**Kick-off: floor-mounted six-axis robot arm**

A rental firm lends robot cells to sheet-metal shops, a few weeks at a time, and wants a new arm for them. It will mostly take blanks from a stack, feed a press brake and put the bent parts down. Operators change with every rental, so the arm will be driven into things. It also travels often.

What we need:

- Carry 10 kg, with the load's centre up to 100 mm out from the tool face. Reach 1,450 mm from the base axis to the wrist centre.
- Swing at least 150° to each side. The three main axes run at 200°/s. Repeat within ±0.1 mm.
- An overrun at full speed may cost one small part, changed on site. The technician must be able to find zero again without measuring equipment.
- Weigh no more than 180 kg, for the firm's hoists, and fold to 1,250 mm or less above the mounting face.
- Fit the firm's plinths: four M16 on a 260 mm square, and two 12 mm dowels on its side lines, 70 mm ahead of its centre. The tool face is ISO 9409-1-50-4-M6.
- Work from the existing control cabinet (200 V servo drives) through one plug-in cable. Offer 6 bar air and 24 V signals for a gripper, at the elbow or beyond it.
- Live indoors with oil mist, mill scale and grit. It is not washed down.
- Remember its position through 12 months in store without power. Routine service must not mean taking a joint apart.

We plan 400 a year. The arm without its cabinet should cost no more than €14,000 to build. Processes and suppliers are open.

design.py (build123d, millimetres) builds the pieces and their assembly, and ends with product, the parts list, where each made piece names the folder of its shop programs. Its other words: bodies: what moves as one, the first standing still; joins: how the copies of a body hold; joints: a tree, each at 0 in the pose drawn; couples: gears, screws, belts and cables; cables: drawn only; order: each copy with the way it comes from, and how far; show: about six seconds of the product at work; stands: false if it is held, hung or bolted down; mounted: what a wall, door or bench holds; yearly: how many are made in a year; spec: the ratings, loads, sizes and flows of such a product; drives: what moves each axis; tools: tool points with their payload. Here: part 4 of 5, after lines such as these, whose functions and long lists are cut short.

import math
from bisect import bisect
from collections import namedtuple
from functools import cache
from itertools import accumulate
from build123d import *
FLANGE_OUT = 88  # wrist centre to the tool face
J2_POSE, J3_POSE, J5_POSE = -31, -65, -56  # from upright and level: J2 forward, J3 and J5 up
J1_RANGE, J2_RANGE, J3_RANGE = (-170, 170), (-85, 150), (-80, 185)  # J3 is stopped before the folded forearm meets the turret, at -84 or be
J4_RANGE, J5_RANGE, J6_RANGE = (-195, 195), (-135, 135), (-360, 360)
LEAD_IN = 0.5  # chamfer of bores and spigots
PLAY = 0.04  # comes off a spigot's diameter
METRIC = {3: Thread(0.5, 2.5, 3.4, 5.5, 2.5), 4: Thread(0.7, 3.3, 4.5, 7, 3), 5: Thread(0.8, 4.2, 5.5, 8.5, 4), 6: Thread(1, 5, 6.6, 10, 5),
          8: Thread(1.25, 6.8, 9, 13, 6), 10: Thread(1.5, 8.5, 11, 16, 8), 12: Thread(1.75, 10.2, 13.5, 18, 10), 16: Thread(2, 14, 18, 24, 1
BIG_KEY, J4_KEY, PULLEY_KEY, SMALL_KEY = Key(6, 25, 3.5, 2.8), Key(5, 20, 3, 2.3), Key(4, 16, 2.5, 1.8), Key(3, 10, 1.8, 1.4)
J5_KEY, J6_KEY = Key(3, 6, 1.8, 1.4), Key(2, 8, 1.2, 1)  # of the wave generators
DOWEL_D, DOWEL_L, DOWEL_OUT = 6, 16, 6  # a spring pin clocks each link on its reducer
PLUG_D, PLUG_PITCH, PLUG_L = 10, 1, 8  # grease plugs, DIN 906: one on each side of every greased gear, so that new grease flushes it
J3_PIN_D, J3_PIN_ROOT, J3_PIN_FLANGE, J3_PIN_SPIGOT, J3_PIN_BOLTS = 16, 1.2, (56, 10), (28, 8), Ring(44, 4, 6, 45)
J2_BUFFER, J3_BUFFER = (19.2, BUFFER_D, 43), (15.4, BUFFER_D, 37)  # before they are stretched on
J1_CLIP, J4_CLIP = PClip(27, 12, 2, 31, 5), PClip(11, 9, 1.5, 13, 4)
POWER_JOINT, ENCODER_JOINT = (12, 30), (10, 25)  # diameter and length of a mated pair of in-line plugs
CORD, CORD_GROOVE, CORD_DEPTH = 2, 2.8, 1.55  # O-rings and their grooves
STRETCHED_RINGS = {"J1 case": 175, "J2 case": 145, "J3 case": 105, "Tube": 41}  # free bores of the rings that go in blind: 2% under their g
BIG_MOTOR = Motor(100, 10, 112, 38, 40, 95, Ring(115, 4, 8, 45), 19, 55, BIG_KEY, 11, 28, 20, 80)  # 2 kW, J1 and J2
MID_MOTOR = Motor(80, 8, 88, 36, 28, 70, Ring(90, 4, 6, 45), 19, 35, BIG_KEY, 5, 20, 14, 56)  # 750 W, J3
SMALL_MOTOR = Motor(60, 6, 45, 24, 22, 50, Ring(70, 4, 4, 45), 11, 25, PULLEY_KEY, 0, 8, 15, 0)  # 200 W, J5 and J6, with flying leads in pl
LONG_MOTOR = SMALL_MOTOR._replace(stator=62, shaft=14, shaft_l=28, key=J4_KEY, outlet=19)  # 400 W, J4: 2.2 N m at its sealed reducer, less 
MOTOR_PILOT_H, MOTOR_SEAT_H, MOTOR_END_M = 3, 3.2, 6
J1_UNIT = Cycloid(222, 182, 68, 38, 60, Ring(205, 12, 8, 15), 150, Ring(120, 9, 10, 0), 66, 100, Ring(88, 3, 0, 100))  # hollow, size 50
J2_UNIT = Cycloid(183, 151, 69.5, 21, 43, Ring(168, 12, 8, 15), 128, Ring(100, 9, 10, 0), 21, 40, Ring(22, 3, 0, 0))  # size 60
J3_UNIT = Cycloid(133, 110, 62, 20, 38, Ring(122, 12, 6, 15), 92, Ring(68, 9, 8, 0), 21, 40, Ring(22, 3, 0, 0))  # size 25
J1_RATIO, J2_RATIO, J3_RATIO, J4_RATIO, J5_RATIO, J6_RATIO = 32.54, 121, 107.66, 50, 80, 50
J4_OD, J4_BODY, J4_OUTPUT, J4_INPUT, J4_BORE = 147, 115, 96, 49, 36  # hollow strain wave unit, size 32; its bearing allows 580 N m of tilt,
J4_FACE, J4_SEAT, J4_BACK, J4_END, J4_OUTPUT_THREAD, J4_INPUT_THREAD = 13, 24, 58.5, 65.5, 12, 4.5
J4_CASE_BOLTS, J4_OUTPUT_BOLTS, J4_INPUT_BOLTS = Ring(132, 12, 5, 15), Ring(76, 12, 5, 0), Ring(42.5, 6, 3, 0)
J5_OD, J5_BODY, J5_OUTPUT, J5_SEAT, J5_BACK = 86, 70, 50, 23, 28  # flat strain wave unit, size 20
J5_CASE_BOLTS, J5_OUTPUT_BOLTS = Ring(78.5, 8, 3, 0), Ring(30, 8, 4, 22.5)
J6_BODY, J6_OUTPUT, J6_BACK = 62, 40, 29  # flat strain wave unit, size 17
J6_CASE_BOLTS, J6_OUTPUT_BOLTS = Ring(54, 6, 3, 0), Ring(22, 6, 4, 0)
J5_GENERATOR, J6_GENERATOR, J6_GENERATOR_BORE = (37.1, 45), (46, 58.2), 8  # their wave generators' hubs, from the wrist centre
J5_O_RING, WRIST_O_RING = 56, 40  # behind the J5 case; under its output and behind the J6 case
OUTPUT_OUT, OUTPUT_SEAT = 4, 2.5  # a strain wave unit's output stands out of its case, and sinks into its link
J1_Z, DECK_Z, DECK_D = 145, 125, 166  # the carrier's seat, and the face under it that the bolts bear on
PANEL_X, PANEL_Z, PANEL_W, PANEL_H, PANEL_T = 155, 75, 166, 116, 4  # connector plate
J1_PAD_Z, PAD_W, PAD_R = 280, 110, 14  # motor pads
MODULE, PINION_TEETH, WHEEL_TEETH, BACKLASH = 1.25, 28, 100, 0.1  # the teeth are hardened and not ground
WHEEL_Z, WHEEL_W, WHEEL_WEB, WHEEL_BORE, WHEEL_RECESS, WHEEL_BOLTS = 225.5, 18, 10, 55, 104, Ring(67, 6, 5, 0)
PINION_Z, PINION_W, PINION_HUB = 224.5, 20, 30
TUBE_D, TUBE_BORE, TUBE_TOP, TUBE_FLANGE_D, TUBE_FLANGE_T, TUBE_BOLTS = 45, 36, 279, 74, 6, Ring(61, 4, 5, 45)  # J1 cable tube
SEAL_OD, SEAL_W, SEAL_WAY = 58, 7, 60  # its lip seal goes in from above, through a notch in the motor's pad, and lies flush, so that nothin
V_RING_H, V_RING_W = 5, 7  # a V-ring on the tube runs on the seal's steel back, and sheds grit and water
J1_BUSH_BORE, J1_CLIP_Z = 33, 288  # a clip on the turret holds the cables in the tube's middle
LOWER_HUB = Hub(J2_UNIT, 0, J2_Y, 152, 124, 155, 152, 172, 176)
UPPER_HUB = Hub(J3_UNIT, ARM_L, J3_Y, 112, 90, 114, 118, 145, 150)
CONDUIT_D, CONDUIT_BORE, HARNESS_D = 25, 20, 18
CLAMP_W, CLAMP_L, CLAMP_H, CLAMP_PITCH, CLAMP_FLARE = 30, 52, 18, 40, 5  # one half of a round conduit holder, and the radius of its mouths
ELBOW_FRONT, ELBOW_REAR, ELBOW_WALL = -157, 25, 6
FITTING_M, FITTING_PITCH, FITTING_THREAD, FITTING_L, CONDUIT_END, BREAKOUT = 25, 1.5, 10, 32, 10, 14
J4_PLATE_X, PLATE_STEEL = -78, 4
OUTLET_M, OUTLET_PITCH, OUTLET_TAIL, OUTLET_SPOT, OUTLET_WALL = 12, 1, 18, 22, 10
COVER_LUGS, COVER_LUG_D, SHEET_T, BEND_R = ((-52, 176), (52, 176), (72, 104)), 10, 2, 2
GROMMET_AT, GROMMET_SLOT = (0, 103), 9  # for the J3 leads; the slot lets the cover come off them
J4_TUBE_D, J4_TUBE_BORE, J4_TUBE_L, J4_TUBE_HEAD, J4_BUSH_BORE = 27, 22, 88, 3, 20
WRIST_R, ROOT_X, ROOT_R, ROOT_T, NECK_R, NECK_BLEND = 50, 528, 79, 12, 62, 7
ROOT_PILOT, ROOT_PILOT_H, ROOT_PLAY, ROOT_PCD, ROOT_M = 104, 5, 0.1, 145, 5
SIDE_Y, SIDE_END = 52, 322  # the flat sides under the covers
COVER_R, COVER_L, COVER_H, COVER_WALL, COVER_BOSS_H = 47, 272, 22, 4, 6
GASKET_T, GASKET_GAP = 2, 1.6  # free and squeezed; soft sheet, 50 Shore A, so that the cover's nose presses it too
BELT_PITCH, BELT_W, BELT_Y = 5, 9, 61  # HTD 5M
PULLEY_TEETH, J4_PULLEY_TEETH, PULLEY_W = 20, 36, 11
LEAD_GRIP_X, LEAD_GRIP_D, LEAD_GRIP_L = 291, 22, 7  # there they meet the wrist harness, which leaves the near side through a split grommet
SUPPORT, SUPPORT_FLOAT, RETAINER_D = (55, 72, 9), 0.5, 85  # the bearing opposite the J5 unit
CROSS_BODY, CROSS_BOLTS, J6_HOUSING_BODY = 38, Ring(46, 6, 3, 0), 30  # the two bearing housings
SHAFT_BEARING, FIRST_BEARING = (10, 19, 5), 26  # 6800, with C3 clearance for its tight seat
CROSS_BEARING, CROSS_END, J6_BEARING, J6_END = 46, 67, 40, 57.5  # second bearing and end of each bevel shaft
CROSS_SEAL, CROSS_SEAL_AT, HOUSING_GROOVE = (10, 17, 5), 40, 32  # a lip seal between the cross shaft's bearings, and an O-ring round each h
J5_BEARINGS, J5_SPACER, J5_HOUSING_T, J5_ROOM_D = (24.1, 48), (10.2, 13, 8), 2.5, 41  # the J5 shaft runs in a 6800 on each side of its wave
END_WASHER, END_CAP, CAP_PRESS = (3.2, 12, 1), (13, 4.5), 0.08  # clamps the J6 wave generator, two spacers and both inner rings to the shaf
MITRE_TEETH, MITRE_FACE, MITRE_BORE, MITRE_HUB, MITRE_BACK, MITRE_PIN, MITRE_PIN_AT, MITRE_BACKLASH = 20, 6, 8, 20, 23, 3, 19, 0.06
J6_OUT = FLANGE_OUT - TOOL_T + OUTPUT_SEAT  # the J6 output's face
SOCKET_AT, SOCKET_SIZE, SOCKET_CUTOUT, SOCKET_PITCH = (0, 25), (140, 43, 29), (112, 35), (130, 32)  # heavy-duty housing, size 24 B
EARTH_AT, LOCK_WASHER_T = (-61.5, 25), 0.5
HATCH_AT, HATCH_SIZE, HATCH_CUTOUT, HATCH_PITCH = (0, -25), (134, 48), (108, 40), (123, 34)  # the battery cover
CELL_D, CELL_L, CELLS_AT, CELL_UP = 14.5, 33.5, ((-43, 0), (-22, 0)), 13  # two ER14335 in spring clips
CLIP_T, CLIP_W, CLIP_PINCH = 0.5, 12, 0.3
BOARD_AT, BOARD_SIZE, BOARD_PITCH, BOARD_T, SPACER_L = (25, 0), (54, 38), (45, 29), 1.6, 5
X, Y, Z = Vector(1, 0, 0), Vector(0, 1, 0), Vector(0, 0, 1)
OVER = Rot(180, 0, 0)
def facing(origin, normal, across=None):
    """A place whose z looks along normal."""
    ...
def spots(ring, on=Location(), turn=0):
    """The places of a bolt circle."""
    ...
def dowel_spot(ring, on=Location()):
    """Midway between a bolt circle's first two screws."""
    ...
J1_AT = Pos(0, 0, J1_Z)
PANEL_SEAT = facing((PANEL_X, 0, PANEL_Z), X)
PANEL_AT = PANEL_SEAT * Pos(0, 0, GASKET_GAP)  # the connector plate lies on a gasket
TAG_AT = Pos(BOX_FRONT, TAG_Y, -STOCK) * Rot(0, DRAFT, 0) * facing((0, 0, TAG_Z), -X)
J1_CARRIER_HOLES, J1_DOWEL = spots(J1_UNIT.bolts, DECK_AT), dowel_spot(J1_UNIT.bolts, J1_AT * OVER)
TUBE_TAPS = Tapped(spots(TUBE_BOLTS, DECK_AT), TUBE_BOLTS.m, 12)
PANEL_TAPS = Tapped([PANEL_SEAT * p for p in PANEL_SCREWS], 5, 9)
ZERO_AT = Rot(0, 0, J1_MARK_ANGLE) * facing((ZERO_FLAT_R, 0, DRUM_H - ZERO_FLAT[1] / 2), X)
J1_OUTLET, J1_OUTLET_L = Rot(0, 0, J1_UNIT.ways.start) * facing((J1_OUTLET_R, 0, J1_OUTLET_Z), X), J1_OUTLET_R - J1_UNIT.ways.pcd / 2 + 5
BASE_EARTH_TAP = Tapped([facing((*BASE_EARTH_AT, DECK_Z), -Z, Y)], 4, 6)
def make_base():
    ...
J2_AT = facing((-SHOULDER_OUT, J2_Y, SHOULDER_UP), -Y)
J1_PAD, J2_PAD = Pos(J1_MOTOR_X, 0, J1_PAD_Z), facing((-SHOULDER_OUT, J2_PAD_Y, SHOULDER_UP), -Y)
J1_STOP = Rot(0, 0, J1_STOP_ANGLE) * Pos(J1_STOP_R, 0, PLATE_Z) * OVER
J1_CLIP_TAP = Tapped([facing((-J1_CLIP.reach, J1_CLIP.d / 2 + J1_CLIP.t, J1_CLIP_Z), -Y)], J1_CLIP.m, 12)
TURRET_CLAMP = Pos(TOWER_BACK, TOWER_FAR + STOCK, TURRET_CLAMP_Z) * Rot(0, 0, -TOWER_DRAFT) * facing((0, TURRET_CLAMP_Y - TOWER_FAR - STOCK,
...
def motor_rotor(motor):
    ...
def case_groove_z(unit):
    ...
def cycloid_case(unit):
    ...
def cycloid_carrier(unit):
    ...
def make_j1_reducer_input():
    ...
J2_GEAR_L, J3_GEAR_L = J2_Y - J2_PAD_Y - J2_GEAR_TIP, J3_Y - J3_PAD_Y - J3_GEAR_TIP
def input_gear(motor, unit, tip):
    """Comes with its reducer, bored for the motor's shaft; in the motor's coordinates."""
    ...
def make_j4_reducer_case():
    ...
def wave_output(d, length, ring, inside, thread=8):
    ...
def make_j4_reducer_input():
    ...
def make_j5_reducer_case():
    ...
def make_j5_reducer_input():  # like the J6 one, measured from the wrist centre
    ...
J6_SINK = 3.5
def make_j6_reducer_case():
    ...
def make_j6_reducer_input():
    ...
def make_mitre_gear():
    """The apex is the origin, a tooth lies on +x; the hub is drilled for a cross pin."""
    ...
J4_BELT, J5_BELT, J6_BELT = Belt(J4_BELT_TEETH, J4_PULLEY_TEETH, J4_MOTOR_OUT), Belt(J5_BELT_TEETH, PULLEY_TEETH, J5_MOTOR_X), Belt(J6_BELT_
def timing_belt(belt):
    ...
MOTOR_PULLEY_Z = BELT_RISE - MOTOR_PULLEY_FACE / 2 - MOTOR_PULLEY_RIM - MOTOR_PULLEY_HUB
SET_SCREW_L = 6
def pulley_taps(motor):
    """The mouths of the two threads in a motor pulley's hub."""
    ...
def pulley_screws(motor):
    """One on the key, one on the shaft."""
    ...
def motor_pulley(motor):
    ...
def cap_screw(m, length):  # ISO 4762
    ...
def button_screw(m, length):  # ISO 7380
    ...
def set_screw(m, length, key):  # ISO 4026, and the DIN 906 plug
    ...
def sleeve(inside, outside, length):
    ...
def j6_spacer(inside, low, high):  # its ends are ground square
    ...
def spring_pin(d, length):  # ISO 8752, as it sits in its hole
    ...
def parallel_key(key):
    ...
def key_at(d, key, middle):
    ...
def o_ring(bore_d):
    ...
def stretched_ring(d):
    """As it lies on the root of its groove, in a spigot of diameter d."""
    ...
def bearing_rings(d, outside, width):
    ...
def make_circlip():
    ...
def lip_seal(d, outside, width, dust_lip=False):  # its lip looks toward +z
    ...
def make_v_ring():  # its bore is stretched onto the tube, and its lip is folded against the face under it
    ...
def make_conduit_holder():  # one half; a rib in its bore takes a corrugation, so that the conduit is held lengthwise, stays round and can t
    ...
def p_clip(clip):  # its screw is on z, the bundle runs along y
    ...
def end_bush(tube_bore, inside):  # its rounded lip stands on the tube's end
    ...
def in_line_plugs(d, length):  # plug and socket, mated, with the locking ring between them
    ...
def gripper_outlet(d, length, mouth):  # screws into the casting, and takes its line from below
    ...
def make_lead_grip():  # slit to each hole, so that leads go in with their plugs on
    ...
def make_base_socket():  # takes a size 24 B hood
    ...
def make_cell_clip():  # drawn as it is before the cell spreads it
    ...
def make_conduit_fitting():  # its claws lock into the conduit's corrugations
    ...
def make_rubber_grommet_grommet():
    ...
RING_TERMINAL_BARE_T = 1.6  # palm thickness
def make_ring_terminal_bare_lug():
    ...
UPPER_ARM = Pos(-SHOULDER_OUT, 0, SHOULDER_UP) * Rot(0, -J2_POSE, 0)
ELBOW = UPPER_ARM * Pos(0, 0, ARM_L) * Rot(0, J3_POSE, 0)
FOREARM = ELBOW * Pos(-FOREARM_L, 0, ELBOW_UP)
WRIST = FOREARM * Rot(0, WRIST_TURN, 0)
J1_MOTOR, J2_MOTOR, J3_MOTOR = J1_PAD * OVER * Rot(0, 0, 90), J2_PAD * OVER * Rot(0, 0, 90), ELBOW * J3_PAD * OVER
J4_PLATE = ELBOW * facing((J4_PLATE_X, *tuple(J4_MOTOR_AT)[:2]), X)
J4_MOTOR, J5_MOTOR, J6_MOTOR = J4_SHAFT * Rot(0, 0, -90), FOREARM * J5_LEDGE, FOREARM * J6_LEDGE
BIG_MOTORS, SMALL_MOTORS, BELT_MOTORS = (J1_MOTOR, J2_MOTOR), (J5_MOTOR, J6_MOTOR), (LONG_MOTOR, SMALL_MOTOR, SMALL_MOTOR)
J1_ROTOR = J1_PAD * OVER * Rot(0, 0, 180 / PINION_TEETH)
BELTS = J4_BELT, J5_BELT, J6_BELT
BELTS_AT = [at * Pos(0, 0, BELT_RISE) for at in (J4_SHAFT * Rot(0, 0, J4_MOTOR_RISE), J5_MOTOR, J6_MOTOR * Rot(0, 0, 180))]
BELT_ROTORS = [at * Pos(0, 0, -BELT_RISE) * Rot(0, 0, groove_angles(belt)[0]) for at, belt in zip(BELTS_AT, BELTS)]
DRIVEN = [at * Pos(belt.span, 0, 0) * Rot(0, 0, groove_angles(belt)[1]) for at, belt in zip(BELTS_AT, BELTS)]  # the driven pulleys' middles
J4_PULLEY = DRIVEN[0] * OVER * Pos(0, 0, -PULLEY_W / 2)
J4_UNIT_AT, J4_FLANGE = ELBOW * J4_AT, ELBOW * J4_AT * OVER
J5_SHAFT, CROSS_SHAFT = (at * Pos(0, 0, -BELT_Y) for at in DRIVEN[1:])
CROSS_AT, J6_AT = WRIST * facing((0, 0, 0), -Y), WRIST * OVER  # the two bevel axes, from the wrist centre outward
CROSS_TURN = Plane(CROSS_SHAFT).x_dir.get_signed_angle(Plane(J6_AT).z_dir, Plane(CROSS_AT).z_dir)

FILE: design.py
J6_SHAFT = J6_AT * Rot(0, 0, 90 + 180 / MITRE_TEETH + CROSS_TURN)
BEVEL_SHAFTS = (CROSS_SHAFT, CROSS_BEARING), (J6_SHAFT, J6_BEARING)
J6_UNIT_AT, TOOL = WRIST * Pos(0, 0, -J6_OUT), J6_AT * Pos(0, 0, FLANGE_OUT)
CARRIERS = (J1_AT, J1_UNIT), (UPPER_ARM * carrier_at(LOWER_HUB), J2_UNIT), (UPPER_ARM * carrier_at(UPPER_HUB), J3_UNIT)
CASES = (J1_AT, J1_UNIT), (J2_AT, J2_UNIT), (ELBOW * J3_AT, J3_UNIT)
SIDES = FOREARM * FAR_SIDE, FOREARM * NEAR_SIDE
CLAMPS = TURRET_CLAMP, *(UPPER_ARM * seat for seat in CLAMP_SEATS)
STOPS = [J1_STOP, UPPER_ARM * J2_STOP, ELBOW * J3_STOP]
PORTS = [*J1_PORTS, J1_OUTLET, J2_PORT, *(UPPER_ARM * hub_port(hub) for hub in (LOWER_HUB, UPPER_HUB)), ELBOW * J3_PORT, *(WRIST * p for p in WRIST_PORTS), J1_DRAIN, J2_DRAIN]
ELBOW_COVER = ELBOW * facing((ELBOW_REAR, 0, 0), X)
OUTLETS = [ELBOW * seat for seat in OUTLET_SEATS]
GUARD = ELBOW * facing((J4_PLATE_X, 0, 0), X)
J1_CLIP_AT, J4_CLIP_AT = J1_CLIP_TAP.places[0], GUARD * GUARD_CLIP_TAP.places[0]
J1_BUSHES = Pos(0, 0, TUBE_TOP), Pos(0, 0, DECK_Z - TUBE_FLANGE_T) * OVER
J4_BUSHES = J4_FLANGE * Pos(0, 0, J4_WEB + J4_TUBE_HEAD), J4_FLANGE * Pos(0, 0, -J4_TUBE_L) * OVER
# In-line plugs: those of J4, J5 and J6 behind the elbow's cover, then those of the J5 and J6 motors under the near forearm cover
POWER_JOINTS = [*(ELBOW * facing((-36, y, z), X) for y, z in ((28, 162), (44, 150), (44, 136))), *(FOREARM * facing((220, -63, z), X) for z in (-6, -19))]
ENCODER_JOINTS = [*(ELBOW * facing((-31, y, z), X) for y, z in ((28, 149), (58, 150), (58, 136))), *(FOREARM * facing((224, -63, z), X) for z in (13, 24))]
SOCKET, HATCH = PANEL_AT * Pos(*SOCKET_AT, PANEL_T), PANEL_AT * Pos(*HATCH_AT, PANEL_T + GASKET_GAP)
CLIPS, BOARD = [HATCH * Pos(*spot) * OVER for spot in CELLS_AT], HATCH * Pos(*BOARD_AT, -SPACER_L) * OVER
EARTHS = PANEL_AT * Pos(*EARTH_AT) * OVER, *BASE_EARTH_TAP.places
WASHER_T = 0.8
EARTH_SEATS = EARTHS[0] * Pos(0, 0, RING_TERMINAL_BARE_T + WASHER_T), EARTHS[1] * Pos(0, 0, RING_TERMINAL_BARE_T)  # of the spring washers; on the plate a plain one keeps the screw's tip off the socket


def raised(places, height, on=Location()):
    return [on * place * Pos(0, 0, height) for place in places]


def motor_screws(motor, at):
    return spots(motor.bolts, at * Pos(0, 0, -motor.flange) * OVER)


def case_screws(k):
    at, unit = CASES[k]
    return spots(unit.case, at * Pos(0, 0, unit.face) * OVER)


PLATE_WASHERS = [*raised(J4_PLATE_TAPS.places, PLATE_STEEL, ELBOW), *(p for ledge in (J5_LEDGE, J6_LEDGE) for p in raised(ledge_taps(ledge).places, PLATE_STEEL, FOREARM))]
# Cap screws are class 12.9. All screws go in with thread locker; but the earth screws go in dry, on spring washers.
Screws = namedtuple("Screws", "m length places button", defaults=[False])
SCREWS = {
    "J1 carrier screw": Screws(10, 35, J1_CARRIER_HOLES),
    "J1 case screw": Screws(8, 35, case_screws(0)),
    "J1 wheel screw": Screws(5, 16, raised(WHEEL_HOLES, WHEEL_Z)),
    "Tube screw": Screws(5, 16, raised(TUBE_TAPS.places, TUBE_FLANGE_T)),
    "Pinion screw": Screws(MOTOR_END_M, 16, [J1_ROTOR * Pos(0, 0, J1_PAD_Z - PINION_Z + 2)]),
    "Large motor screw": Screws(8, 25, [p for at in BIG_MOTORS for p in motor_screws(BIG_MOTOR, at)]),
    "J2 case screw": Screws(8, 35, case_screws(1)),
    "J2 carrier screw": Screws(10, 35, raised(hub_holes(LOWER_HUB), 0, UPPER_ARM)),
    "Input gear screw": Screws(MOTOR_END_M, 70, [J2_MOTOR * Pos(0, 0, J2_GEAR_L), J3_MOTOR * Pos(0, 0, J3_GEAR_L)]),
    "J3 case screw": Screws(6, 30, case_screws(2)),
    "J3 carrier screw": Screws(8, 30, raised(hub_holes(UPPER_HUB), 0, UPPER_ARM)),
    "J3 motor screw": Screws(6, 20, motor_screws(MID_MOTOR, J3_MOTOR)),
    "Cap screw": Screws(4, 8, [p for hub in (LOWER_HUB, UPPER_HUB) for p in raised(cap_taps(hub).places, SHEET_T, UPPER_ARM)], True),
    "Stop screw": Screws(J3_PIN_BOLTS.m, 22, raised(J3_PIN_HOLES, 0, STOPS[2])),
    "Clamp screw": Screws(5, 45, [at * Pos(i * CLAMP_PITCH / 2, 0, 2 * CLAMP_H) for at in CLAMPS for i in (-1, 1)]),
    "J4 case screw": Screws(5, 20, raised(J4_CASE_TAPS.places, J4_SEAT - J4_FACE, ELBOW)),
    "J4 output screw": Screws(5, 25, raised(J4_FLANGE_HOLES, 0, J4_FLANGE)),
    "J4 pulley screw": Screws(3, 12, raised(J4_PULLEY_HOLES, 0, J4_PULLEY)),
    "Small motor screw": Screws(4, 10, [p for at in (J4_MOTOR, *SMALL_MOTORS) for p in motor_screws(SMALL_MOTOR, at)]),
    "Motor plate screw": Screws(4, 12, raised(PLATE_WASHERS, WASHER_T)),
    "Elbow cover screw": Screws(4, 8, raised(ELBOW_COVER_TAPS.places, SHEET_T, ELBOW), True),
    "Guard screw": Screws(4, 10, raised(GUARD_TAPS.places, SHEET_T, ELBOW), True),
    "J1 clip screw": Screws(J1_CLIP.m, 12, raised([J1_CLIP_AT], J1_CLIP.t)),
    "J4 clip screw": Screws(J4_CLIP.m, 6, raised([J4_CLIP_AT], J4_CLIP.t), True),
    "Forearm screw": Screws(ROOT_M, 20, [FOREARM * p * Pos(0, 0, -ROOT_T) * OVER for p in ROOT_HOLES]),
    "J5 case screw": Screws(3, 14, raised(J5_CASE_TAPS.places, J5_BACK - J5_SEAT + J5_HOUSING_T, FOREARM)),
    "Generator screw": Screws(J6_END_TAP.m, 8, raised([J6_SHAFT], J6_GENERATOR[1] + END_WASHER[2]), True),
    "J5 output screw": Screws(4, 12, raised(J5_OUTPUT_HOLES, 0, WRIST)),
    "Cross housing screw": Screws(3, 16, raised(CROSS_HOLES, 0, CROSS_AT)),
    "Retainer screw": Screws(3, 8, raised(RETAINER_TAPS.places, SHEET_T, FOREARM), True),
    "J6 case screw": Screws(3, 35, spots(J6_CASE_BOLTS, J6_UNIT_AT * Pos(0, 0, OUTPUT_OUT + J6_SINK) * OVER)),
    "Flange screw": Screws(4, 10, raised(TOOL_HOLES, 0, TOOL)),
    "Cover screw": Screws(4, 14, [p for side in SIDES for p in raised(COVER_HOLES, GASKET_GAP, side)]),
    "Connector plate screw": Screws(5, 12, raised(PANEL_TAPS.places, PANEL_T + GASKET_GAP)),
    "Socket screw": Screws(4, 8, raised(SOCKET_TAPS.places, 4, PANEL_AT)),
    "Clip screw": Screws(3, 4, raised(CLIPS, CLIP_T), True),
    "Board screw": Screws(3, 10, raised(corners(BOARD_PITCH), BOARD_T, BOARD), True),
    "Battery cover screw": Screws(4, 10, raised(HATCH_TAPS.places, PANEL_T + GASKET_GAP, PANEL_AT), True),
    "Earth screw": Screws(4, 6, raised(EARTH_SEATS, LOCK_WASHER_T), True),
}


def screws(name):
    kind = SCREWS[name]
    return copies((button_screw if kind.button else cap_screw)(kind.m, kind.length), kind.places)


def copies(piece, places):
    return [place * piece for place in places]


if __name__ == "__main__":
    small_inner, small_outer = bearing_rings(*SHAFT_BEARING)
    support_inner, support_outer = bearing_rings(*SUPPORT)
    small_bearings = [*(at * Pos(0, 0, z) for at, second in BEVEL_SHAFTS for z in (FIRST_BEARING, second)), *(J5_SHAFT * Pos(0, 0, z) for z in J5_BEARINGS)]
    wrist_shafts = (J5_SHAFT, J5_SHAFT_SIZES), (CROSS_SHAFT, CROSS_SHAFT_SIZES), (J6_SHAFT, J6_SHAFT_SIZES)
    support_at = CROSS_AT * Pos(0, 0, SIDE_Y - SUPPORT[2])
    keyed = (J1_ROTOR, BIG_MOTOR), (J2_MOTOR, BIG_MOTOR), (J3_MOTOR, MID_MOTOR)
    motor_pulleys, wrist_pulleys = raised(BELT_ROTORS, MOTOR_PULLEY_Z), raised(DRIVEN[1:], -PULLEY_W / 2)
    set_screws = [*(at * p for at, motor in zip(motor_pulleys, BELT_MOTORS) for p in pulley_screws(motor)),
                  *(at * facing((-SHAFT_D / 2 - SET_SCREW_L + PLAY / 2, 0, PULLEY_W / 2), -X) for at in wrist_pulleys)]
    assembly = Compound(children=[
        Location() * make_base(),  # Base-1
        Location() * make_turret(),  # Turret-1
        UPPER_ARM * make_upper_arm(),  # Upper arm-1
        ELBOW * make_elbow_housing(),  # Elbow housing-1
        FOREARM * make_forearm(),  # Forearm-1
        WRIST * make_wrist_body(),  # Wrist body-1
        TOOL * make_tool_flange(),  # Tool flange-1
        *copies(make_forearm_cover(), raised(SIDES, GASKET_GAP)),  # Forearm cover
        *copies(make_cover_gasket(), [side * Pos(COVER_L / 2, 0, (GASKET_GAP - GASKET_T) / 2) for side in SIDES]),  # Cover gasket
        UPPER_ARM * facing((0, LOWER_HUB.cap_seat, LOWER_HUB.at), Y) * make_shoulder_cap(),  # Shoulder cap-1
        UPPER_ARM * facing((0, UPPER_HUB.cap_seat, UPPER_HUB.at), Y) * make_elbow_cap(),  # Elbow cap-1
        ELBOW_COVER * make_elbow_cover(),  # Elbow cover-1
        ELBOW_COVER * Pos(*GROMMET_AT, SHEET_T) * make_rubber_grommet_grommet(),  # Lead grommet-1
        ELBOW * FITTING * make_conduit_fitting(),  # Conduit fitting-1
        *copies(make_conduit_holder(), [place for at in CLAMPS for place in (at, at * Pos(0, 0, 2 * CLAMP_H) * OVER)]),  # Conduit holder
        J1_CLIP_AT * p_clip(J1_CLIP),  # J1 cable clip-1
        J4_CLIP_AT * p_clip(J4_CLIP),  # J4 cable clip-1
        *copies(end_bush(TUBE_BORE, J1_BUSH_BORE), J1_BUSHES),  # J1 tube bush
        *copies(end_bush(J4_TUBE_BORE, J4_BUSH_BORE), J4_BUSHES),  # J4 tube bush
        FOREARM * LEAD_GRIP * make_lead_grip(),  # Wrist grommet-1
        *copies(in_line_plugs(*POWER_JOINT), POWER_JOINTS),  # Power plug
        *copies(in_line_plugs(*ENCODER_JOINT), ENCODER_JOINTS),  # Encoder plug
        OUTLETS[0] * gripper_outlet(11, 12, 4),  # Air outlet-1
        OUTLETS[1] * gripper_outlet(14, 13, 11),  # Signal socket-1
        TAG_AT * make_rating_plate(),  # Rating plate-1
        ZERO_AT * make_zero_plate(),  # Zero plate-1

        PANEL_AT * make_connector_plate(),  # Connector plate-1
        PANEL_SEAT * Pos(0, 0, (GASKET_GAP - GASKET_T) / 2) * make_panel_gasket(),  # Panel gasket-1
        SOCKET * make_base_socket(),  # Base socket-1
        *copies(make_ring_terminal_bare_lug(), [at * Rot(0, 0, 90) for at in EARTHS]),  # Earth terminal
        *copies(sleeve(4.3, 9, LOCK_WASHER_T), EARTH_SEATS),  # Earth washer
        HATCH * make_battery_cover(),  # Battery cover-1
        HATCH * Pos(0, 0, -(GASKET_GAP + GASKET_T) / 2) * make_battery_gasket(),  # Battery gasket-1
        BOARD * make_battery_board(),  # Battery board-1
        *copies(sleeve(3.2, 6, SPACER_L), raised(corners(BOARD_PITCH), -SPACER_L, BOARD)),  # Board spacer
        *copies(sleeve(0, CELL_D, CELL_L), [clip * facing((0, -CELL_L / 2, CELL_UP), Y) for clip in CLIPS]),  # Encoder cell
        *copies(make_cell_clip(), CLIPS),  # Cell clip

        *copies(motor_stator(BIG_MOTOR), BIG_MOTORS),  # Large motor stator
        *copies(motor_brake(BIG_MOTOR), BIG_MOTORS),  # Large motor brake
        *copies(motor_encoder(BIG_MOTOR), BIG_MOTORS),  # Large motor encoder
        *copies(motor_rotor(BIG_MOTOR), (J1_ROTOR, J2_MOTOR)),  # Large motor rotor
        J3_MOTOR * motor_stator(MID_MOTOR),  # J3 motor stator-1
        J3_MOTOR * motor_brake(MID_MOTOR),  # J3 motor brake-1
        J3_MOTOR * motor_encoder(MID_MOTOR),  # J3 motor encoder-1
        J3_MOTOR * motor_rotor(MID_MOTOR),  # J3 motor rotor-1
        J4_MOTOR * motor_stator(LONG_MOTOR),  # J4 motor stator-1
        J4_MOTOR * motor_brake(LONG_MOTOR),  # J4 motor brake-1
        J4_MOTOR * motor_encoder(LONG_MOTOR),  # J4 motor encoder-1
        BELT_ROTORS[0] * motor_rotor(LONG_MOTOR),  # J4 motor rotor-1
        *copies(motor_stator(SMALL_MOTOR), SMALL_MOTORS),  # Small motor stator
        *copies(motor_brake(SMALL_MOTOR), SMALL_MOTORS),  # Small motor brake
        *copies(motor_encoder(SMALL_MOTOR), SMALL_MOTORS),  # Small motor encoder
        *copies(motor_rotor(SMALL_MOTOR), BELT_ROTORS[1:]),  # Small motor rotor
        *copies(parallel_key(BIG_KEY), [at * key_at(*motor_key(motor)) for at, motor in keyed]),  # Motor key
        BELT_ROTORS[0] * key_at(*motor_key(LONG_MOTOR)) * parallel_key(J4_KEY),  # J4 motor key-1
        *copies(parallel_key(PULLEY_KEY), [at * key_at(*motor_key(SMALL_MOTOR)) for at in BELT_ROTORS[1:]]),  # Pulley key

        J1_AT * cycloid_case(J1_UNIT),  # J1 reducer case-1
        J1_AT * cycloid_carrier(J1_UNIT),  # J1 reducer carrier-1
        J1_AT * make_j1_reducer_input(),  # J1 reducer input-1
        Pos(0, 0, WHEEL_Z) * make_j1_wheel(),  # J1 wheel-1
        J1_ROTOR * Pos(0, 0, J1_PAD_Z - PINION_Z) * OVER * make_j1_pinion(),  # J1 pinion-1
        J1_ROTOR * Pos(0, 0, J1_PAD_Z - PINION_Z) * sleeve(6.6, 22, 2),  # Pinion washer-1
        Pos(0, 0, DECK_Z) * make_j1_cable_tube(),  # J1 cable tube-1
        SEAL_AT * OVER * lip_seal(TUBE_D, SEAL_OD, SEAL_W, dust_lip=True),  # Lip seal-1
        SEAL_AT * make_v_ring(),  # V-ring-1
        J2_AT * cycloid_case(J2_UNIT),  # J2 reducer case-1
        CARRIERS[1][0] * cycloid_carrier(J2_UNIT),  # J2 reducer carrier-1
        J2_MOTOR * input_gear(BIG_MOTOR, J2_UNIT, J2_GEAR_L),  # J2 reducer input gear-1
        CASES[2][0] * cycloid_case(J3_UNIT),  # J3 reducer case-1
        CARRIERS[2][0] * cycloid_carrier(J3_UNIT),  # J3 reducer carrier-1
        J3_MOTOR * input_gear(MID_MOTOR, J3_UNIT, J3_GEAR_L),  # J3 reducer input gear-1

        J4_UNIT_AT * make_j4_reducer_case(),  # J4 reducer case-1
        J4_UNIT_AT * wave_output(J4_OUTPUT, 18.6, J4_OUTPUT_BOLTS, J4_BORE + 6.9, J4_OUTPUT_THREAD),  # J4 reducer output-1
        J4_PULLEY * Pos(0, 0, J4_PULLEY_SINK - J4_END) * make_j4_reducer_input(),  # J4 reducer input-1
        J4_PULLEY * make_j4_pulley(),  # J4 pulley-1
        J4_FLANGE * make_j4_flange(),  # J4 flange-1
        J4_FLANGE * make_j4_cable_tube(),  # J4 cable tube-1
        J4_PLATE * make_j4_motor_plate(),  # J4 motor plate-1
        GUARD * make_belt_guard(),  # Belt guard-1
        ELBOW * GAUGE_PORT * Pos(0, 0, -0.5) * set_screw(PLUG_D, PLUG_L, 5),  # Gauge plug-1
        *copies(make_wrist_motor_plate(), SMALL_MOTORS),  # Wrist motor plate
        motor_pulleys[0] * motor_pulley(LONG_MOTOR),  # J4 motor pulley-1
        *copies(motor_pulley(SMALL_MOTOR), motor_pulleys[1:]),  # Motor pulley
        *copies(make_wrist_pulley(), wrist_pulleys),  # Wrist pulley
        BELTS_AT[0] * timing_belt(J4_BELT),  # J4 belt-1
        BELTS_AT[1] * timing_belt(J5_BELT),  # J5 belt-1
        BELTS_AT[2] * timing_belt(J6_BELT),  # J6 belt-1
        *copies(set_screw(4, SET_SCREW_L, 2), set_screws),  # Set screw

        FOREARM * J5_AT * make_j5_reducer_case(),  # J5 reducer case-1
        WRIST * J5_AT * wave_output(J5_OUTPUT, 12.6, J5_OUTPUT_BOLTS, SHAFT_BEARING[1]),  # J5 reducer output-1
        J5_SHAFT * make_j5_reducer_input(),  # J5 reducer input-1
        J5_SHAFT * make_j5_shaft(),  # J5 shaft-1
        J5_SHAFT * Pos(0, 0, J5_GENERATOR[0]) * OVER * sleeve(*J5_SPACER),  # Generator spacer-1
        FOREARM * facing((0, 0, 0), Y) * make_j5_housing(),  # J5 housing-1
        CROSS_AT * make_cross_housing(),  # Cross housing-1
        CROSS_AT * Pos(0, 0, CROSS_SEAL_AT + CROSS_SEAL[2]) * OVER * lip_seal(*CROSS_SEAL),  # Wrist seal-1
        support_at * support_inner,  # Support bearing inner ring-1
        support_at * support_outer,  # Support bearing outer ring-1
        SIDES[1] * make_bearing_retainer(),  # Bearing retainer-1
        CROSS_SHAFT * make_cross_shaft(),  # Cross shaft-1
        J6_SHAFT * make_j6_shaft(),  # J6 shaft-1
        *copies(make_mitre_gear(), (CROSS_SHAFT, J6_SHAFT)),  # Mitre gear
        *copies(spring_pin(MITRE_PIN, MITRE_HUB), [at * facing((-MITRE_HUB / 2, 0, MITRE_PIN_AT), X) for at, _ in BEVEL_SHAFTS]),  # Gear pin
        *copies(small_inner, small_bearings),  # Shaft bearing inner ring
        *copies(small_outer, small_bearings),  # Shaft bearing outer ring
        CROSS_SHAFT * Pos(0, 0, CROSS_SHAFT_SIZES.clip) * make_circlip(),  # Circlip-1
        J6_SHAFT * j6_spacer(*J6_SPACERS[0]),  # J6 bearing spacer-1
        J6_SHAFT * j6_spacer(*J6_SPACERS[1]),  # J6 generator spacer-1
        *copies(parallel_key(SMALL_KEY), [at * key_at(*sizes.keys[0]) for at, sizes in wrist_shafts[:2]]),  # Shaft key
        J5_SHAFT * key_at(*J5_SHAFT_SIZES.keys[1]) * parallel_key(J5_KEY),  # J5 generator key-1
        J6_SHAFT * key_at(*J6_SHAFT_SIZES.keys[0]) * parallel_key(J6_KEY),  # J6 generator key-1
        J6_AT * make_j6_housing(),  # J6 housing-1
        J6_UNIT_AT * make_j6_reducer_case(),  # J6 reducer case-1
        J6_UNIT_AT * wave_output(J6_OUTPUT, 11.6, J6_OUTPUT_BOLTS, END_CAP[0]),  # J6 reducer output-1

        J6_SHAFT * make_j6_reducer_input(),  # J6 reducer input-1
        J6_SHAFT * Pos(0, 0, J6_GENERATOR[1]) * sleeve(*END_WASHER),  # Generator washer-1
        J6_UNIT_AT * Pos(0, 0, LEAD_IN) * sleeve(0, END_CAP[0] + CAP_PRESS, END_CAP[1]),  # Output cap-1

        *copies(make_stop_pin(), STOPS[:2]),  # Stop pin
        STOPS[1] * sleeve(*J2_BUFFER),  # Stop buffer-1
        STOPS[2] * make_j3_stop_pin(),  # J3 stop pin-1
        STOPS[2] * Pos(0, 0, J3_PIN_FLANGE[1] + J3_PIN_BOLTS.m) * sleeve(*J3_BUFFER),  # J3 stop buffer-1
        *copies(set_screw(PLUG_D, PLUG_L, 5), raised(PORTS, -0.5)),  # Grease plug
        *copies(spring_pin(DOWEL_D, DOWEL_L), [*(dowel_spot(unit.bolts, at * OVER) * Pos(0, 0, -DOWEL_OUT) for at, unit in CARRIERS), J4_FLANGE * J4_FLANGE_DOWEL * Pos(0, 0, -DOWEL_OUT)]),  # Dowel
        CASES[0][0] * Pos(0, 0, case_groove_z(J1_UNIT) + CORD_GROOVE / 2) * stretched_ring(J1_UNIT.pilot),  # J1 case O-ring-1
        CASES[1][0] * Pos(0, 0, case_groove_z(J2_UNIT) + CORD_GROOVE / 2) * stretched_ring(J2_UNIT.pilot),  # J2 case O-ring-1
        CASES[2][0] * Pos(0, 0, case_groove_z(J3_UNIT) + CORD_GROOVE / 2) * stretched_ring(J3_UNIT.pilot),  # J3 case O-ring-1
        J1_AT * Pos(0, 0, -CORD_DEPTH / 2) * o_ring(J1_UNIT.o_ring),  # J1 carrier O-ring-1
        *copies(o_ring(BIG_MOTOR.o_ring), raised(BIG_MOTORS, MOTOR_PILOT_H + CORD_DEPTH / 2)),  # Large O-ring
        *copies(o_ring(WRIST_O_RING), raised([WRIST * J5_AT, J6_UNIT_AT * Pos(0, 0, J6_BACK)], -CORD_DEPTH / 2)),  # Wrist O-ring
        FOREARM * J5_AT * Pos(0, 0, J5_BACK - CORD_DEPTH / 2) * o_ring(J5_O_RING),  # J5 case O-ring-1
        CROSS_AT * Pos(0, 0, HOUSING_GROOVE + CORD_GROOVE / 2) * o_ring(CROSS_BODY - 4),  # Cross housing O-ring-1
        J6_AT * Pos(0, 0, HOUSING_GROOVE + CORD_GROOVE / 2) * o_ring(J6_HOUSING_BODY - 4),  # J6 housing O-ring-1
        J3_MOTOR * Pos(0, 0, MOTOR_PILOT_H + CORD_DEPTH / 2) * o_ring(MID_MOTOR.o_ring),  # J3 motor O-ring-1
        *copies(o_ring(J2_UNIT.o_ring), [at * Pos(0, 0, -CORD_DEPTH / 2) for at, _ in CARRIERS[1:]]),  # Carrier O-ring
        Pos(0, 0, DECK_Z + TUBE_GROOVE_Z + CORD_GROOVE / 2) * stretched_ring(TUBE_D),  # Tube O-ring-1
        *copies(sleeve(4.3, 9, WASHER_T), [*PLATE_WASHERS, EARTH_SEATS[0] * Pos(0, 0, -WASHER_T)]),  # Washer

        *screws("J1 carrier screw"),  # J1 carrier screw
        *screws("J1 case screw"),  # J1 case screw
        *screws("J1 wheel screw"),  # J1 wheel screw
        *screws("Tube screw"),  # Tube screw
        *screws("Pinion screw"),  # Pinion screw
        *screws("Large motor screw"),  # Large motor screw
        *screws("J2 case screw"),  # J2 case screw
        *screws("J2 carrier screw"),  # J2 carrier screw
        *screws("Input gear screw"),  # Input gear screw
        *screws("J3 case screw"),  # J3 case screw
        *screws("J3 carrier screw"),  # J3 carrier screw
        *screws("J3 motor screw"),  # J3 motor screw
        *screws("Cap screw"),  # Cap screw
        *screws("Stop screw"),  # Stop screw
        *screws("Clamp screw"),  # Clamp screw
        *screws("J4 case screw"),  # J4 case screw
        *screws("J4 output screw"),  # J4 output screw
        *screws("J4 pulley screw"),  # J4 pulley screw
        *screws("Small motor screw"),  # Small motor screw
        *screws("Motor plate screw"),  # Motor plate screw
        *screws("Elbow cover screw"),  # Elbow cover screw
        *screws("Forearm screw"),  # Forearm screw
        *screws("J5 case screw"),  # J5 case screw
        *screws("J5 output screw"),  # J5 output screw
        *screws("Cross housing screw"),  # Cross housing screw
        *screws("Retainer screw"),  # Retainer screw
        *screws("J6 case screw"),  # J6 case screw
        *screws("Flange screw"),  # Flange screw
        *screws("Cover screw"),  # Cover screw
        *screws("Connector plate screw"),  # Connector plate screw
        *screws("Socket screw"),  # Socket screw
        *screws("Clip screw"),  # Clip screw
        *screws("Board screw"),  # Board screw
        *screws("Battery cover screw"),  # Battery cover screw
        *screws("Earth screw"),  # Earth screw
        *screws("Guard screw"),  # Guard screw
        *screws("J1 clip screw"),  # J1 clip screw
        *screws("J4 clip screw"),  # J4 clip screw
        *screws("Generator screw"),  # Generator screw
    ])


# ======== The product
def made(name, material, finish):
    return {name: {"folder": name.lower().replace(" ", "_"), "material": material, "finish": finish}}


def bought(name, what, finish=None, material=None, grams=None, **more):
    facts = {"bought": what, "finish": finish, "material": material, "grams": grams, **more}
    return {name: {word: value for word, value in facts.items() if value}}


def threads(places, m, depth, pitch=None, male=False):
    return [{"male": male, "d": m, "pitch": pitch or METRIC[m].pitch, "from": at(p), "to": at(p, 0, 0, -depth)} for p in places]


def at(place, x=0, y=0, z=0):
    return [round(v, 3) for v in (place * Pos(x, y, z)).position]


def way(place, x=0, y=0, z=1):
    return [round(v, 6) for v in ((place * Pos(x, y, z)).position - place.position).normalized()]


def servo(name, what, grams, end_thread=None):
    """The four parts of one motor."""
    return {**bought(f"{name} stator", what, MOTOR_BLACK, "aluminium", grams[0]), **bought(f"{name} brake", what, MOTOR_BLACK, "steel", grams[1]),
            **bought(f"{name} encoder", what, MOTOR_BLACK, "aluminium", grams[2]),
            **bought(f"{name} rotor", what, "steel", "steel", grams[3], threads=end_thread and threads([Pos(0, 0, end_thread)], MOTOR_END_M, 16))}


def reducer(joint, what, **parts):
    """The parts of one reducer: their grams, and their tapped holes."""
    return {name: facts for part, (grams, *holes) in parts.items()
            for name, facts in bought(f"{joint} reducer {part.replace('_', ' ')}", what, "steel", "steel", grams, threads=holes and holes[0]).items()}


def ring_threads(ring, depth, on=OVER):
    return threads(spots(ring, on), ring.m, depth)


WHITE, BLACK, MOTOR_BLACK, ZINC = "#eef0f6 paint", "#131317 paint", "#17151a paint", "zinc steel"
CAST_ALUMINIUM, BAR_ALUMINIUM, GEAR_STEEL = "aluminium A356", "aluminium 6061-T6", "case-hardening steel 16MnCr5"
OUTSIDE_SCREWS = "Forearm screw", "Cover screw", "Cap screw", "Stop screw", "Clamp screw", "Elbow cover screw", "Connector plate screw", "Socket screw", "Battery cover screw", "Earth screw", "J1 clip screw"
PIECES = {
    **made("Base", "ductile iron", BLACK),
    **made("Turret", "ductile iron", WHITE),
    **made("Upper arm", "ductile iron", WHITE),
    **made("Elbow housing", CAST_ALUMINIUM, WHITE),
    **made("Forearm", CAST_ALUMINIUM, WHITE),
    **made("Forearm cover", CAST_ALUMINIUM, WHITE),
    **made("Wrist body", CAST_ALUMINIUM, WHITE),
    **made("Tool flange", "steel C45", "blackened steel"),
    **made("Cover gasket", "rubber NBR", "black rubber"),
    **made("Panel gasket", "rubber NBR", "black rubber"),
    **made("Battery gasket", "rubber NBR", "black rubber"),
    **made("Shoulder cap", "aluminium 5052-H32", WHITE),
    **made("Elbow cap", "aluminium 5052-H32", WHITE),
    **made("Elbow cover", "steel DC01", ZINC),
    **made("J3 stop pin", "alloy steel 42CrMo4", ZINC),
    **made("Bearing retainer", "steel DC01", ZINC),
    **made("Rating plate", "aluminium 5052-H32", "aluminium"),
    **made("Connector plate", "mild steel S235", BLACK),
    **made("Battery cover", "mild steel S235", BLACK),
    **made("Battery board", "FR4", "green plastic"),
    **made("J1 wheel", GEAR_STEEL, "steel"),
    **made("J1 pinion", GEAR_STEEL, "steel"),
    **made("J1 cable tube", "steel C45", "steel"),
    **made("J4 cable tube", "steel C45", "steel"),
    **made("J4 pulley", BAR_ALUMINIUM, "aluminium"),
    **made("J4 flange", BAR_ALUMINIUM, WHITE),
    **made("J4 motor plate", "mild steel S235", ZINC),
    **made("Wrist motor plate", "mild steel S235", ZINC),
    **made("Wrist pulley", BAR_ALUMINIUM, "aluminium"),
    **made("Cross housing", BAR_ALUMINIUM, "aluminium"),
    **made("J6 housing", BAR_ALUMINIUM, "aluminium"),
    **made("Cross shaft", "steel C45", "steel"),
    **made("J6 shaft", "steel C45", "steel"),
    **made("Stop pin", "alloy steel 42CrMo4", ZINC),
    **made("J5 shaft", "steel C45", "steel"),
    **made("J5 housing", BAR_ALUMINIUM, "aluminium"),
    **made("Belt guard", "steel DC01", ZINC),
    **made("Zero plate", "aluminium 5052-H32", "aluminium"),

    **servo("Large motor", "AC servo motor 2 kW 200 V, 6.4 N m, 100 frame, with shaft seal, 24 V brake and absolute encoder", (4300, 900, 300, 1500), BIG_MOTOR.shaft_l),
    **servo("J3 motor", "AC servo motor 750 W 200 V, 2.4 N m, 80 frame, with shaft seal, 24 V brake and absolute encoder", (1900, 500, 200, 600), MID_MOTOR.shaft_l),
    **servo("J4 motor", "AC servo motor 400 W 200 V, 1.27 N m, 60 frame, 6000 rpm, with keyed shaft, flying leads, 24 V brake and absolute encoder", (1000, 300, 100, 300)),
    **servo("Small motor", "AC servo motor 200 W 200 V, 0.64 N m, 60 frame, 6000 rpm, with keyed shaft, flying leads, 24 V brake and absolute encoder", (700, 300, 100, 200)),
    **reducer("J1", "hollow cycloidal reducer, size 50, 32.54:1", case=(6300,), carrier=(7500, ring_threads(J1_UNIT.bolts, 20)),
              input=(800, ring_threads(WHEEL_BOLTS, 10, Pos(0, 0, WHEEL_Z - J1_Z)))),
    **reducer("J2", "cycloidal reducer, size 60, 121:1", case=(3600,), carrier=(5300, ring_threads(J2_UNIT.bolts, 20)), input_gear=(450,)),
    **reducer("J3", "cycloidal reducer, size 25, 107.66:1", case=(1600,), carrier=(2200, ring_threads(J3_UNIT.bolts, 20)), input_gear=(380,)),
    **reducer("J4", "hollow strain wave reducer, size 32, 50:1", case=(2950,), output=(850, ring_threads(J4_OUTPUT_BOLTS, J4_OUTPUT_THREAD)),
              input=(210, ring_threads(J4_INPUT_BOLTS, J4_INPUT_THREAD, Pos(0, 0, J4_END)))),
    **reducer("J5", "flat strain wave reducer, size 20, 80:1", case=(550,), output=(190, ring_threads(J5_OUTPUT_BOLTS, 8)), input=(75,)),
    **reducer("J6", "flat strain wave reducer, size 17, 50:1", case=(340,), output=(110, ring_threads(J6_OUTPUT_BOLTS, 8)), input=(90,)),
    **{name: facts for k, belt in enumerate(BELTS, 4)
       for name, facts in bought(f"J{k} belt", f"timing belt HTD {belt.teeth * BELT_PITCH}-5M-{BELT_W}", "black rubber", "rubber CR", round(belt.teeth * 0.18)).items()},
    **{name: facts for pulley, motor in (("J4 motor pulley", LONG_MOTOR), ("Motor pulley", SMALL_MOTOR))
       for name, facts in bought(pulley, f"timing pulley HTD 5M, {PULLEY_TEETH} teeth, bore {motor.shaft} with keyway, flanged", "aluminium", "aluminium", 26,
                                 threads=threads(pulley_taps(motor), 4, SET_SCREW_L)).items()},
    **bought("Mitre gear", f"hardened mitre gear, module {MODULE}, {MITRE_TEETH} teeth, bore {MITRE_BORE}", "steel", "steel", 26),
    **bought("Shaft bearing inner ring", "sealed ball bearing 6800-2RS C3, 10 x 19 x 5", "steel", "bearing steel", 2),
    **bought("Shaft bearing outer ring", "sealed ball bearing 6800-2RS C3, 10 x 19 x 5", "steel", "bearing steel", 3.5),
    **bought("Support bearing inner ring", "sealed ball bearing 6811-2RS, 55 x 72 x 9", "steel", "bearing steel", 30),
    **bought("Support bearing outer ring", "sealed ball bearing 6811-2RS, 55 x 72 x 9", "steel", "bearing steel", 53),
    **bought("Circlip", "external circlip DIN 471 10 x 1", "blackened steel", "spring steel", 0.4, flexible=True),
    **bought("Motor key", "parallel key DIN 6885 A 6 x 6 x 25", "steel", "steel", 7),
    **bought("Shaft key", "parallel key DIN 6885 A 3 x 3 x 10", "steel", "steel", 0.7),
    **bought("J4 motor key", "parallel key DIN 6885 A 5 x 5 x 20", "steel", "steel", 3.7),
    **bought("Pulley key", "parallel key DIN 6885 A 4 x 4 x 16", "steel", "steel", 1.9),
    **bought("J5 generator key", "parallel key DIN 6885 A 3 x 3 x 6", "steel", "steel", 0.4),
    **bought("J6 generator key", "parallel key DIN 6885 A 2 x 2 x 8", "steel", "steel", 0.24),
    **bought("Generator washer", "wide washer 3.2 x 12 x 1", "zinc steel", "steel", 0.8),
    **bought("Generator spacer", "steel spacer sleeve {} x {} x {}".format(*J5_SPACER), "steel", "steel", 3.2),
    **{name: facts for spacer, (inside, low, high) in zip(("J6 bearing spacer", "J6 generator spacer"), J6_SPACERS)
       for name, facts in bought(spacer, f"ground steel spacer ring {inside} x {COLLAR_D} x {high - low}", "steel", "steel", round(0.0062 * (COLLAR_D ** 2 - inside ** 2) * (high - low), 1)).items()},
    **bought("Output cap", "press-in sealing cap {} x {}, steel with an NBR skin".format(*END_CAP), "black rubber", "steel", 1.5),
    **bought("Dowel", f"slotted spring pin ISO 8752 {DOWEL_D} x {DOWEL_L}, heavy duty", "blackened steel", "spring steel", 2.1),
    **bought("Gear pin", f"slotted spring pin ISO 8752 {MITRE_PIN} x {MITRE_HUB}, heavy duty", "blackened steel", "spring steel", 0.7),
    **bought("Set screw", "ISO4026 M4x6"),
    **bought("Washer", "ISO7089 M4"),
    **bought("Pinion washer", "heavy washer DIN 440 R, 6.6 x 22 x 2", "zinc steel", "steel", 5.4),
    **{name: facts for buffer, sizes in (("Stop buffer", J2_BUFFER), ("J3 stop buffer", J3_BUFFER))
       for name, facts in bought(buffer, "polyurethane sleeve {} x {} x {}, 90 Shore A, natural white".format(*sizes), "#eef0f6 rubber", "rubber", 50, flexible=True).items()},
    **{name: facts for plug in ("Grease plug", "Gauge plug")
       for name, facts in bought(plug, "screw plug DIN 906 M10 x 1", "zinc steel", "steel", 4, threads=threads([Location()], PLUG_D, PLUG_L, PLUG_PITCH, True)).items()},
    **bought("Wrist seal", "shaft seal {} x {} x {} NBR".format(*CROSS_SEAL), "black rubber", "rubber NBR", 1.5),
    **bought("Lip seal", f"shaft seal DIN 3760 BS {TUBE_D} x {SEAL_OD} x {SEAL_W} NBR, steel-cased, with dust lip", "black rubber", "rubber NBR", 14),
    **bought("V-ring", f"V-ring VA-{TUBE_D} NBR, {V_RING_W} wide as fitted", "black rubber", "rubber NBR", 4.5),
    **{name: facts for ring, d in {"Large": BIG_MOTOR.o_ring, "J3 motor": MID_MOTOR.o_ring, "Carrier": J2_UNIT.o_ring, "J1 carrier": J1_UNIT.o_ring, "Wrist": WRIST_O_RING, "J5 case": J5_O_RING,
                                   "Cross housing": CROSS_BODY - 4, "J6 housing": J6_HOUSING_BODY - 4}.items() for name, facts in bought(f"{ring} O-ring", f"ORING {d}x{CORD}").items()},
    **{name: facts for ring, d in STRETCHED_RINGS.items()
       for name, facts in bought(f"{ring} O-ring", f"O-ring {d} x {CORD} NBR 70, stretched 2% onto its groove", "black rubber", "rubber NBR", round(0.012 * d, 1)).items()},
    **bought("Conduit holder", f"half of a round holder for corrugated conduit {CONDUIT_BORE} x {CONDUIT_D}, with trumpet mouths and steel sleeves for M5", "black plastic", "PA6", 24),
    **bought("Conduit fitting", f"divisible straight fitting M{FITTING_M} x {FITTING_PITCH} for two-part corrugated conduit {CONDUIT_BORE} x {CONDUIT_D}", "black plastic", "PA6", 16,
             threads=threads([Location()], FITTING_M, FITTING_THREAD, FITTING_PITCH, True)),
    **bought("Lead grommet", "split rubber grommet for a 20 mm hole, 20 x 15, 2 mm panel", "black rubber", "rubber", 2, flexible=True),
    **bought("Wrist grommet", f"split strain relief grommet for a {LEAD_GRIP_D} mm hole, four leads", "black rubber", "rubber NBR", 3.5, flexible=True),
    **{name: facts for joint, clip, grams in (("J1", J1_CLIP, 14), ("J4", J4_CLIP, 4))
       for name, facts in bought(f"{joint} cable clip", f"rubber-lined P-clip DIN 3016, {clip.d} x {clip.w}", ZINC, "steel", grams).items()},
    **{name: facts for joint, d, grams in (("J1", TUBE_BORE, 3.4), ("J4", J4_TUBE_BORE, 1.4))
       for name, facts in bought(f"{joint} tube bush", f"push-in end bush for conduit of {d} mm bore", "black plastic", "PA6", grams).items()},
    **bought("Power plug", "keyed in-line plug and socket, 6 poles, 250 V 10 A", "black plastic", "PA6", 6),
    **bought("Encoder plug", "keyed in-line plug and socket, 6 poles and shield, 30 V 1.5 A", "black plastic", "PA6", 4),
    **{name: facts for outlet, what in (("Air outlet", "screw-in push-in union for 4 mm hose"), ("Signal socket", "screw-in M12 feed-through socket, A-coded, 5 poles, 24 V 2 A"))
       for name, facts in bought(outlet, what, "nickel", "brass", 20, threads=threads([Location()], OUTLET_M, OUTLET_TAIL, OUTLET_PITCH, True)).items()},
    **bought("Base socket", "heavy-duty connector, size 24 B bulkhead housing with grip frame and six modules: two of 3 x 40 A + 4 x 10 A 830 V, 8 x 16 A 400 V, 12 x 10 A 250 V, 36 x 4 A 32 V, pneumatic",
             "grey paint", "aluminium", 520),
    **bought("Earth terminal", "bare ring terminal 2.5 mm2, M4", "tin", "copper, tinned", 1.2),
    **bought("Earth washer", "DIN137 M4"),
    **bought("Encoder cell", "primary lithium cell ER14335 3.6 V 1.65 Ah with lead and plug", "purple plastic", "steel", 13),
    **bought("Cell clip", "spring clip for a cell of 14.5 mm, M3 fixing", "nickel", "spring steel", 1.8, flexible=True),
    **bought("Board spacer", f"nylon spacer 3.2 x 6 x {SPACER_L}", "white plastic", "PA6", 0.1),
    **{piece: facts for name, kind in SCREWS.items()
       for piece, facts in bought(name, f"{'ISO7380' if kind.button else 'ISO4762'} M{kind.m}x{kind.length}", ZINC if name in OUTSIDE_SCREWS else "blackened steel").items()},
}


def some(name, *numbers):
    """Copies by number; without numbers, the only copy, or all of a kind of screw."""
    return [f"{name}-{k}" for k in numbers or range(1, len(SCREWS[name].places) + 1 if name in SCREWS else 2)]


def every(*names):
    return [copy for name in names for copy in some(name)]


def span(name, first, last):
    return some(name, *range(first, last + 1))


def motor_case(name, k):
    return [f"{name} {part}-{k}" for part in ("stator", "brake", "encoder")]


def whole_motor(name, k):
    return motor_case(name, k) + some(f"{name} rotor", k)


BELT_PARTS = {1: ("J4 motor", "J4 motor key", "J4 motor pulley", 1), 2: ("Small motor", "Pulley key", "Motor pulley", 1), 3: ("Small motor", "Pulley key", "Motor pulley", 2)}  # of J4, J5 and J6, and which copy


def small_drive(k):
    """What turns with a belt motor's shaft."""
    motor, key, pulley, n = BELT_PARTS[k]
    return some(f"{motor} rotor", n) + some(key, n) + some(pulley, n) + some("Set screw", 2 * k - 1, 2 * k)


def small_mount(k, first, last):
    """A belt motor's case, and what holds it and its plate."""
    motor, _, _, n = BELT_PARTS[k]
    return motor_case(motor, n) + span("Small motor screw", 4 * k - 3, 4 * k) + span("Motor plate screw", first, last) + span("Washer", first, last)


BODIES = {
    "base": every("Base"),
    "turret": every("Turret", "J1 reducer case", "J1 case screw", "J1 case O-ring", "Lip seal", "Large motor screw", "J2 reducer case", "J2 case screw", "J2 case O-ring",
                    "Stop pin", "J1 cable clip", "J1 clip screw")
    + motor_case("Large motor", 1) + motor_case("Large motor", 2) + some("Large O-ring", 1, 2) + some("Grease plug", 1, 2, 4, 10, 11) + some("Conduit holder", 1, 2) + some("Clamp screw", 1, 2),
    "J1 input": every("J1 reducer input", "J1 wheel", "J1 wheel screw"),
    "J1 rotor": every("Large motor rotor", "Motor key", "J1 pinion", "Pinion washer", "Pinion screw"),
    "upper arm": every("Upper arm", "J2 reducer carrier", "J3 reducer carrier", "J2 carrier screw", "J3 carrier screw", "Shoulder cap", "Elbow cap", "Cap screw")
    + some("Dowel", 2, 3) + some("Carrier O-ring", 1, 2) + span("Conduit holder", 3, 6) + span("Clamp screw", 3, 6) + some("Grease plug", 5, 6) + ["Stop pin-2", "Stop buffer-1"],
    "J2 rotor": ["Large motor rotor-2", "Motor key-2", "J2 reducer input gear-1", "Input gear screw-1"],
    "elbow": every("Elbow housing", "J3 reducer case", "J3 case screw", "J3 case O-ring", "J3 motor screw", "J3 motor O-ring", "J4 reducer case", "J4 case screw",
                   "J4 motor plate", "J4 belt", "Elbow cover", "Elbow cover screw", "Conduit fitting", "Lead grommet", "Belt guard", "Guard screw", "Gauge plug",
                   "J4 cable clip", "J4 clip screw", "Air outlet", "Signal socket", "J3 stop pin", "J3 stop buffer", "Stop screw")
    + motor_case("J3 motor", 1) + small_mount(1, 1, 3) + ["Grease plug-7"] + span("Power plug", 1, 3) + span("Encoder plug", 1, 3),
    "J3 rotor": ["J3 motor rotor-1", "Motor key-3", "J3 reducer input gear-1", "Input gear screw-2"],
    "forearm": every("Forearm", "J4 reducer output", "J4 flange", "J4 cable tube", "J4 output screw", "Forearm screw", "J5 reducer case", "J5 case screw", "J5 belt", "J6 belt",
                     "Support bearing outer ring", "Bearing retainer", "Retainer screw", "Cover screw", "J5 housing", "J5 case O-ring", "Wrist grommet")
    + small_mount(2, 4, 7) + small_mount(3, 8, 11) + some("Wrist motor plate", 1, 2) + some("Forearm cover", 1, 2) + some("Cover gasket", 1, 2) + ["Dowel-4", "Shaft bearing outer ring-6"]
    + some("J4 tube bush", 1, 2) + some("Power plug", 4, 5) + some("Encoder plug", 4, 5),
    "J4 input": every("J4 reducer input", "J4 pulley", "J4 pulley screw"),
    "J4 rotor": small_drive(1),
    "wrist": every("Wrist body", "J5 reducer output", "J5 output screw", "Cross housing", "Cross housing screw", "Support bearing inner ring", "J6 housing", "J6 reducer case", "J6 case screw",
                   "Wrist seal", "Cross housing O-ring", "J6 housing O-ring")
    + span("Shaft bearing outer ring", 1, 5) + some("Grease plug", 8, 9) + some("Wrist O-ring", 1, 2),
    "J5 input": ["J5 reducer input-1", "Shaft key-1", "Wrist pulley-1", "Set screw-7", "J5 shaft-1", "J5 generator key-1", "Generator spacer-1"] + some("Shaft bearing inner ring", 5, 6),
    "J5 rotor": small_drive(2),
    "cross shaft": ["Cross shaft-1", "Mitre gear-1", "Gear pin-1", "Circlip-1", "Shaft key-2", "Wrist pulley-2", "Set screw-8"] + some("Shaft bearing inner ring", 1, 2),
    "J6 input": ["J6 shaft-1", "Mitre gear-2", "Gear pin-2", "J6 bearing spacer-1", "J6 generator spacer-1", "J6 generator key-1", "J6 reducer input-1", "Generator washer-1", "Generator screw-1"]
    + some("Shaft bearing inner ring", 3, 4),
    "J6 rotor": small_drive(3),
    "flange": every("Tool flange", "J6 reducer output", "Output cap", "Flange screw"),
}


def hinge(name, on, moves, place, limits=None, pose=0):
    """Turns about a place's z."""
    return {"name": name, "type": "hinge", "on": on, "moves": moves, "at": at(place), "axis": way(place), **({"range": [end - pose for end in limits]} if limits else {})}


def spindle(name, on, place):
    return hinge(name, on, name, place)


JOINTS = [
    hinge("J1", "base", "turret", J1_AT, J1_RANGE),
    hinge("J2", "turret", "upper arm", J2_AT, J2_RANGE, J2_POSE),
    hinge("J3", "upper arm", "elbow", ELBOW * J3_AT * OVER, J3_RANGE, J3_POSE),
    hinge("J4", "elbow", "forearm", J4_FLANGE, J4_RANGE),
    hinge("J5", "forearm", "wrist", FOREARM * facing((0, 0, 0), Y), J5_RANGE, J5_POSE),
    hinge("J6", "wrist", "flange", TOOL, J6_RANGE),
    spindle("J1 input", "turret", Pos(0, 0, WHEEL_Z)),
    spindle("J1 rotor", "turret", J1_PAD),
    spindle("J2 rotor", "turret", J2_PAD),
    spindle("J3 rotor", "elbow", J3_MOTOR),
    spindle("J4 input", "elbow", DRIVEN[0]),
    spindle("J4 rotor", "elbow", J4_MOTOR),
    spindle("J5 input", "forearm", DRIVEN[1]),
    spindle("J5 rotor", "forearm", J5_MOTOR),
    spindle("J6 input", "wrist", J6_AT * Pos(0, 0, FIRST_BEARING)),
    spindle("cross shaft", "wrist", CROSS_AT * Pos(0, 0, FIRST_BEARING)),
    spindle("J6 rotor", "forearm", J6_MOTOR),
]


def reduces(follows, joint, ratio, fast, slow):
    return {"follows": follows, "drive": joint, "ratio": ratio, "between": [f"{joint} reducer {fast}-1", f"{joint} reducer {slow}-1"], "unit": True}


COUPLES = [
    reduces("J1 input", "J1", -J1_RATIO, "input", "carrier"),
    {"follows": "J1 rotor", "drive": "J1 input", "ratio": -WHEEL_TEETH / PINION_TEETH, "between": ["J1 pinion-1", "J1 wheel-1"]},
    reduces("J2 rotor", "J2", J2_RATIO, "input gear", "carrier"),
    reduces("J3 rotor", "J3", -J3_RATIO, "input gear", "carrier"),
    reduces("J4 input", "J4", -J4_RATIO, "input", "output"),
    {"follows": "J4 rotor", "drive": "J4 input", "between": ["J4 motor pulley-1", "J4 pulley-1"], "belt": "J4 belt-1"},
    reduces("J5 input", "J5", -J5_RATIO, "input", "output"),
    {"follows": "J5 rotor", "drive": "J5 input", "between": ["Motor pulley-1", "Wrist pulley-1"], "belt": "J5 belt-1"},
    reduces("J6 input", "J6", -J6_RATIO, "input", "output"),
    {"follows": "cross shaft", "drive": "J6 input", "ratio": -1, "between": ["Mitre gear-1", "Mitre gear-2"]},
    {"follows": "J6 rotor", "drive": "cross shaft", "between": ["Motor pulley-2", "Wrist pulley-2"], "belt": "J6 belt-1"},
]


def drive(joint, motor, k, rated, peak, speed, **more):
    return {"joint": joint, "by": [f"{motor} stator-{k}", f"{motor} rotor-{k}"], "rated": rated, "peak": peak, "speed": speed, "brake": True, **more}
